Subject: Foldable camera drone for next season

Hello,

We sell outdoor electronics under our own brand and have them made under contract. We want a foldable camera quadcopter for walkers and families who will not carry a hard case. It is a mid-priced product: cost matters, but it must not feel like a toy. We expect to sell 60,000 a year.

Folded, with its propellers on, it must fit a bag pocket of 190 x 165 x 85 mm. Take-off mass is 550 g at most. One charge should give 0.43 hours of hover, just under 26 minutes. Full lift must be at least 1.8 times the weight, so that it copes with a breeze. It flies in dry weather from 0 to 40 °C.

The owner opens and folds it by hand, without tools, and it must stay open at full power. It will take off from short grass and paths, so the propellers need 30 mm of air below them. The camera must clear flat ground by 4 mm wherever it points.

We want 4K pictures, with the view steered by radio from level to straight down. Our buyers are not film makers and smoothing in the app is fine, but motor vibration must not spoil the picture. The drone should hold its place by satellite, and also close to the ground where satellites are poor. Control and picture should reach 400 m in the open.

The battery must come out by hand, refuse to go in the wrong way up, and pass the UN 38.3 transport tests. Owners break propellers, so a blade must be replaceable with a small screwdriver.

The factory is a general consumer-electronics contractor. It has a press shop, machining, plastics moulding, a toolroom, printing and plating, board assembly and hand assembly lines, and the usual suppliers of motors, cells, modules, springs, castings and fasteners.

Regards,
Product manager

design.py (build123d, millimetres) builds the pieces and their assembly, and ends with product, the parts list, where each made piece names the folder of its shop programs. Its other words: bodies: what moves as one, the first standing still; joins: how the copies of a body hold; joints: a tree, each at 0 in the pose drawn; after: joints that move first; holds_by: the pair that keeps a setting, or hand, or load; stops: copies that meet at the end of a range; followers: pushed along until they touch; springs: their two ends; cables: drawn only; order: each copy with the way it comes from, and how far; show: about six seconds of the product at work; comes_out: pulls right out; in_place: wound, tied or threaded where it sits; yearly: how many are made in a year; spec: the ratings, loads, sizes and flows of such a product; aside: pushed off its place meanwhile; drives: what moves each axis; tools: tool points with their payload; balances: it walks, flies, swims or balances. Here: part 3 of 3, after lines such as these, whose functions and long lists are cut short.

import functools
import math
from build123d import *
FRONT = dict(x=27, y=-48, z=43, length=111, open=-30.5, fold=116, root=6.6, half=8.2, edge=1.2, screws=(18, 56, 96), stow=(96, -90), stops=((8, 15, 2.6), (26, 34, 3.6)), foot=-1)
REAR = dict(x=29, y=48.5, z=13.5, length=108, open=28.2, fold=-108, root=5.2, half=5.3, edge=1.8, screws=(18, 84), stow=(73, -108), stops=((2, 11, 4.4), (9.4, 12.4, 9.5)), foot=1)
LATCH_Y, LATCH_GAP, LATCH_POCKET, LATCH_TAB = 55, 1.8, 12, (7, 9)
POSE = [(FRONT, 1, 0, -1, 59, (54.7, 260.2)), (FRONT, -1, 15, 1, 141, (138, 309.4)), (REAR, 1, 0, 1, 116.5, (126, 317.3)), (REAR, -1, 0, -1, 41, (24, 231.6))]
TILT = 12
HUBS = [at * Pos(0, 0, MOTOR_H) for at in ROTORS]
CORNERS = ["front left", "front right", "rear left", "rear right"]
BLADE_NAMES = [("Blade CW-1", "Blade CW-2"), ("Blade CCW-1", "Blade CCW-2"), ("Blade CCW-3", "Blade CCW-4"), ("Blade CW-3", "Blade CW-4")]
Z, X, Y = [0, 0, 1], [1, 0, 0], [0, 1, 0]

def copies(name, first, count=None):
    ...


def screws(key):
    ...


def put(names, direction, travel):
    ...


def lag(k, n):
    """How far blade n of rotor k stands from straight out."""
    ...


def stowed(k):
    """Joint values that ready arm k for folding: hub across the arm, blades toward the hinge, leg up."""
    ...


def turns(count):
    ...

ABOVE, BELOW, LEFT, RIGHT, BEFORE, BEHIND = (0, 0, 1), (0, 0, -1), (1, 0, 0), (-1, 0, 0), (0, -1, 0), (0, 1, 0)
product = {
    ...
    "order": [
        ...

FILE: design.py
        {"group": "battery", "steps": [
            {"group": "cells", "steps": [  # soldered up on the bench, before there is a case round them
                {"put": ["Cell-2"]}, *(put(name, LEFT, 8) for name in ("Cell thermistor-1", "Cell pad-1", "Cell-1")), *(put(name, RIGHT, 8) for name in ("Cell pad-2", "Cell-3")),
                {"group": "guard", "steps": [{"put": ["Battery board-1"]}, put("Battery plug-1", BEFORE, 8)]}, put("@guard", BEFORE, 10)]},
            {"group": "gauge", "steps": [{"put": ["Gauge board-1"]}, put("Charge lens-1", BEHIND, 10)]}, {"put": ["Battery case left-1"]},
            *(put(name, RIGHT, 35) for name in ("@cells", "@gauge", "Battery latch-1", "Latch spring-1", "Battery latch-2", "Battery button-1", "Battery case right-1"))]},
        put("@battery", BEHIND, 110),
        {**put("Top shell-1", ABOVE, 65), "aside": {"Battery latch-1": [-LATCH_GAP, 0, 0], "Battery latch-2": [LATCH_GAP, 0, 0]}},
        put(copies("Hinge screw", 1, 2), BELOW, 22), put(screws("spine"), ABOVE, 25), put(screws("lugs"), BELOW, 14),  # the long hinge screws bite first, and draw the shells shut on the springs
        {"group": "canopy", "steps": [{"put": ["Canopy-1"]}, put("GPS module-1", BELOW, 15), put(screws("gps"), BELOW, 12)]},
        put("@canopy", ABOVE, 25), put(copies("Hinge screw", 0, 2), BELOW, 22), put(screws("canopy"), BELOW, 25),
        {"group": "hatch", "steps": [{"put": ["Belly cover-1"]}, put("Flow camera-1", ABOVE, 10), put(screws("flow"), ABOVE, 10)]},
        put("@hatch", BELOW, 14), put(screws("hatch"), BELOW, 10), put(copies("Belly foot", 4), BELOW, 10),
        put(copies("Prop hub", 4), ABOVE, 12), put(copies("Hub screw", 8), ABOVE, 14), put([b for two in BLADE_NAMES for b in two], ABOVE, 8), put(copies("Prop clamp", 4), ABOVE, 8),
        put(copies("Blade screw", 8), ABOVE, 10),
    ],
    "show": [
        {"move": {"front right arm": -POSE[1][2], "tilt": -TILT}, "seconds": 0.7},
        {"move": {**turns(2), **{f"{c} blade {n + 1}": -lag(k, n) for k, c in enumerate(CORNERS) for n in (0, 1)}}, "seconds": 1},
        {"move": {**turns(7), "tilt": 90 - TILT}, "seconds": 1.8, "steady": True},
        {"move": {**{joint: angle + turns(8)[joint] for k in range(4) for joint, angle in stowed(k).items() if joint in turns(8)}, "tilt": 0}, "seconds": 0.8},
        {"move": {joint: angle for k in range(4) for joint, angle in stowed(k).items() if joint not in turns(8)}, "seconds": 0.7},
        {"move": {"front left arm": FRONT["fold"], "front right arm": FRONT["fold"] - POSE[1][2]}, "seconds": 0.8},
        {"move": {"rear left arm": -REAR["fold"], "rear right arm": -REAR["fold"]}, "seconds": 0.8},
    ],
    "spec": {"grams": 500, "volts": 11.1, "watts": 58, "run_hours": 0.43,
             "loads": [{"on": f"Prop hub-{k + 1}", "newtons": 2.6, "way": Z, "at": list(at.position)} for k, at in enumerate(HUBS)]},
}
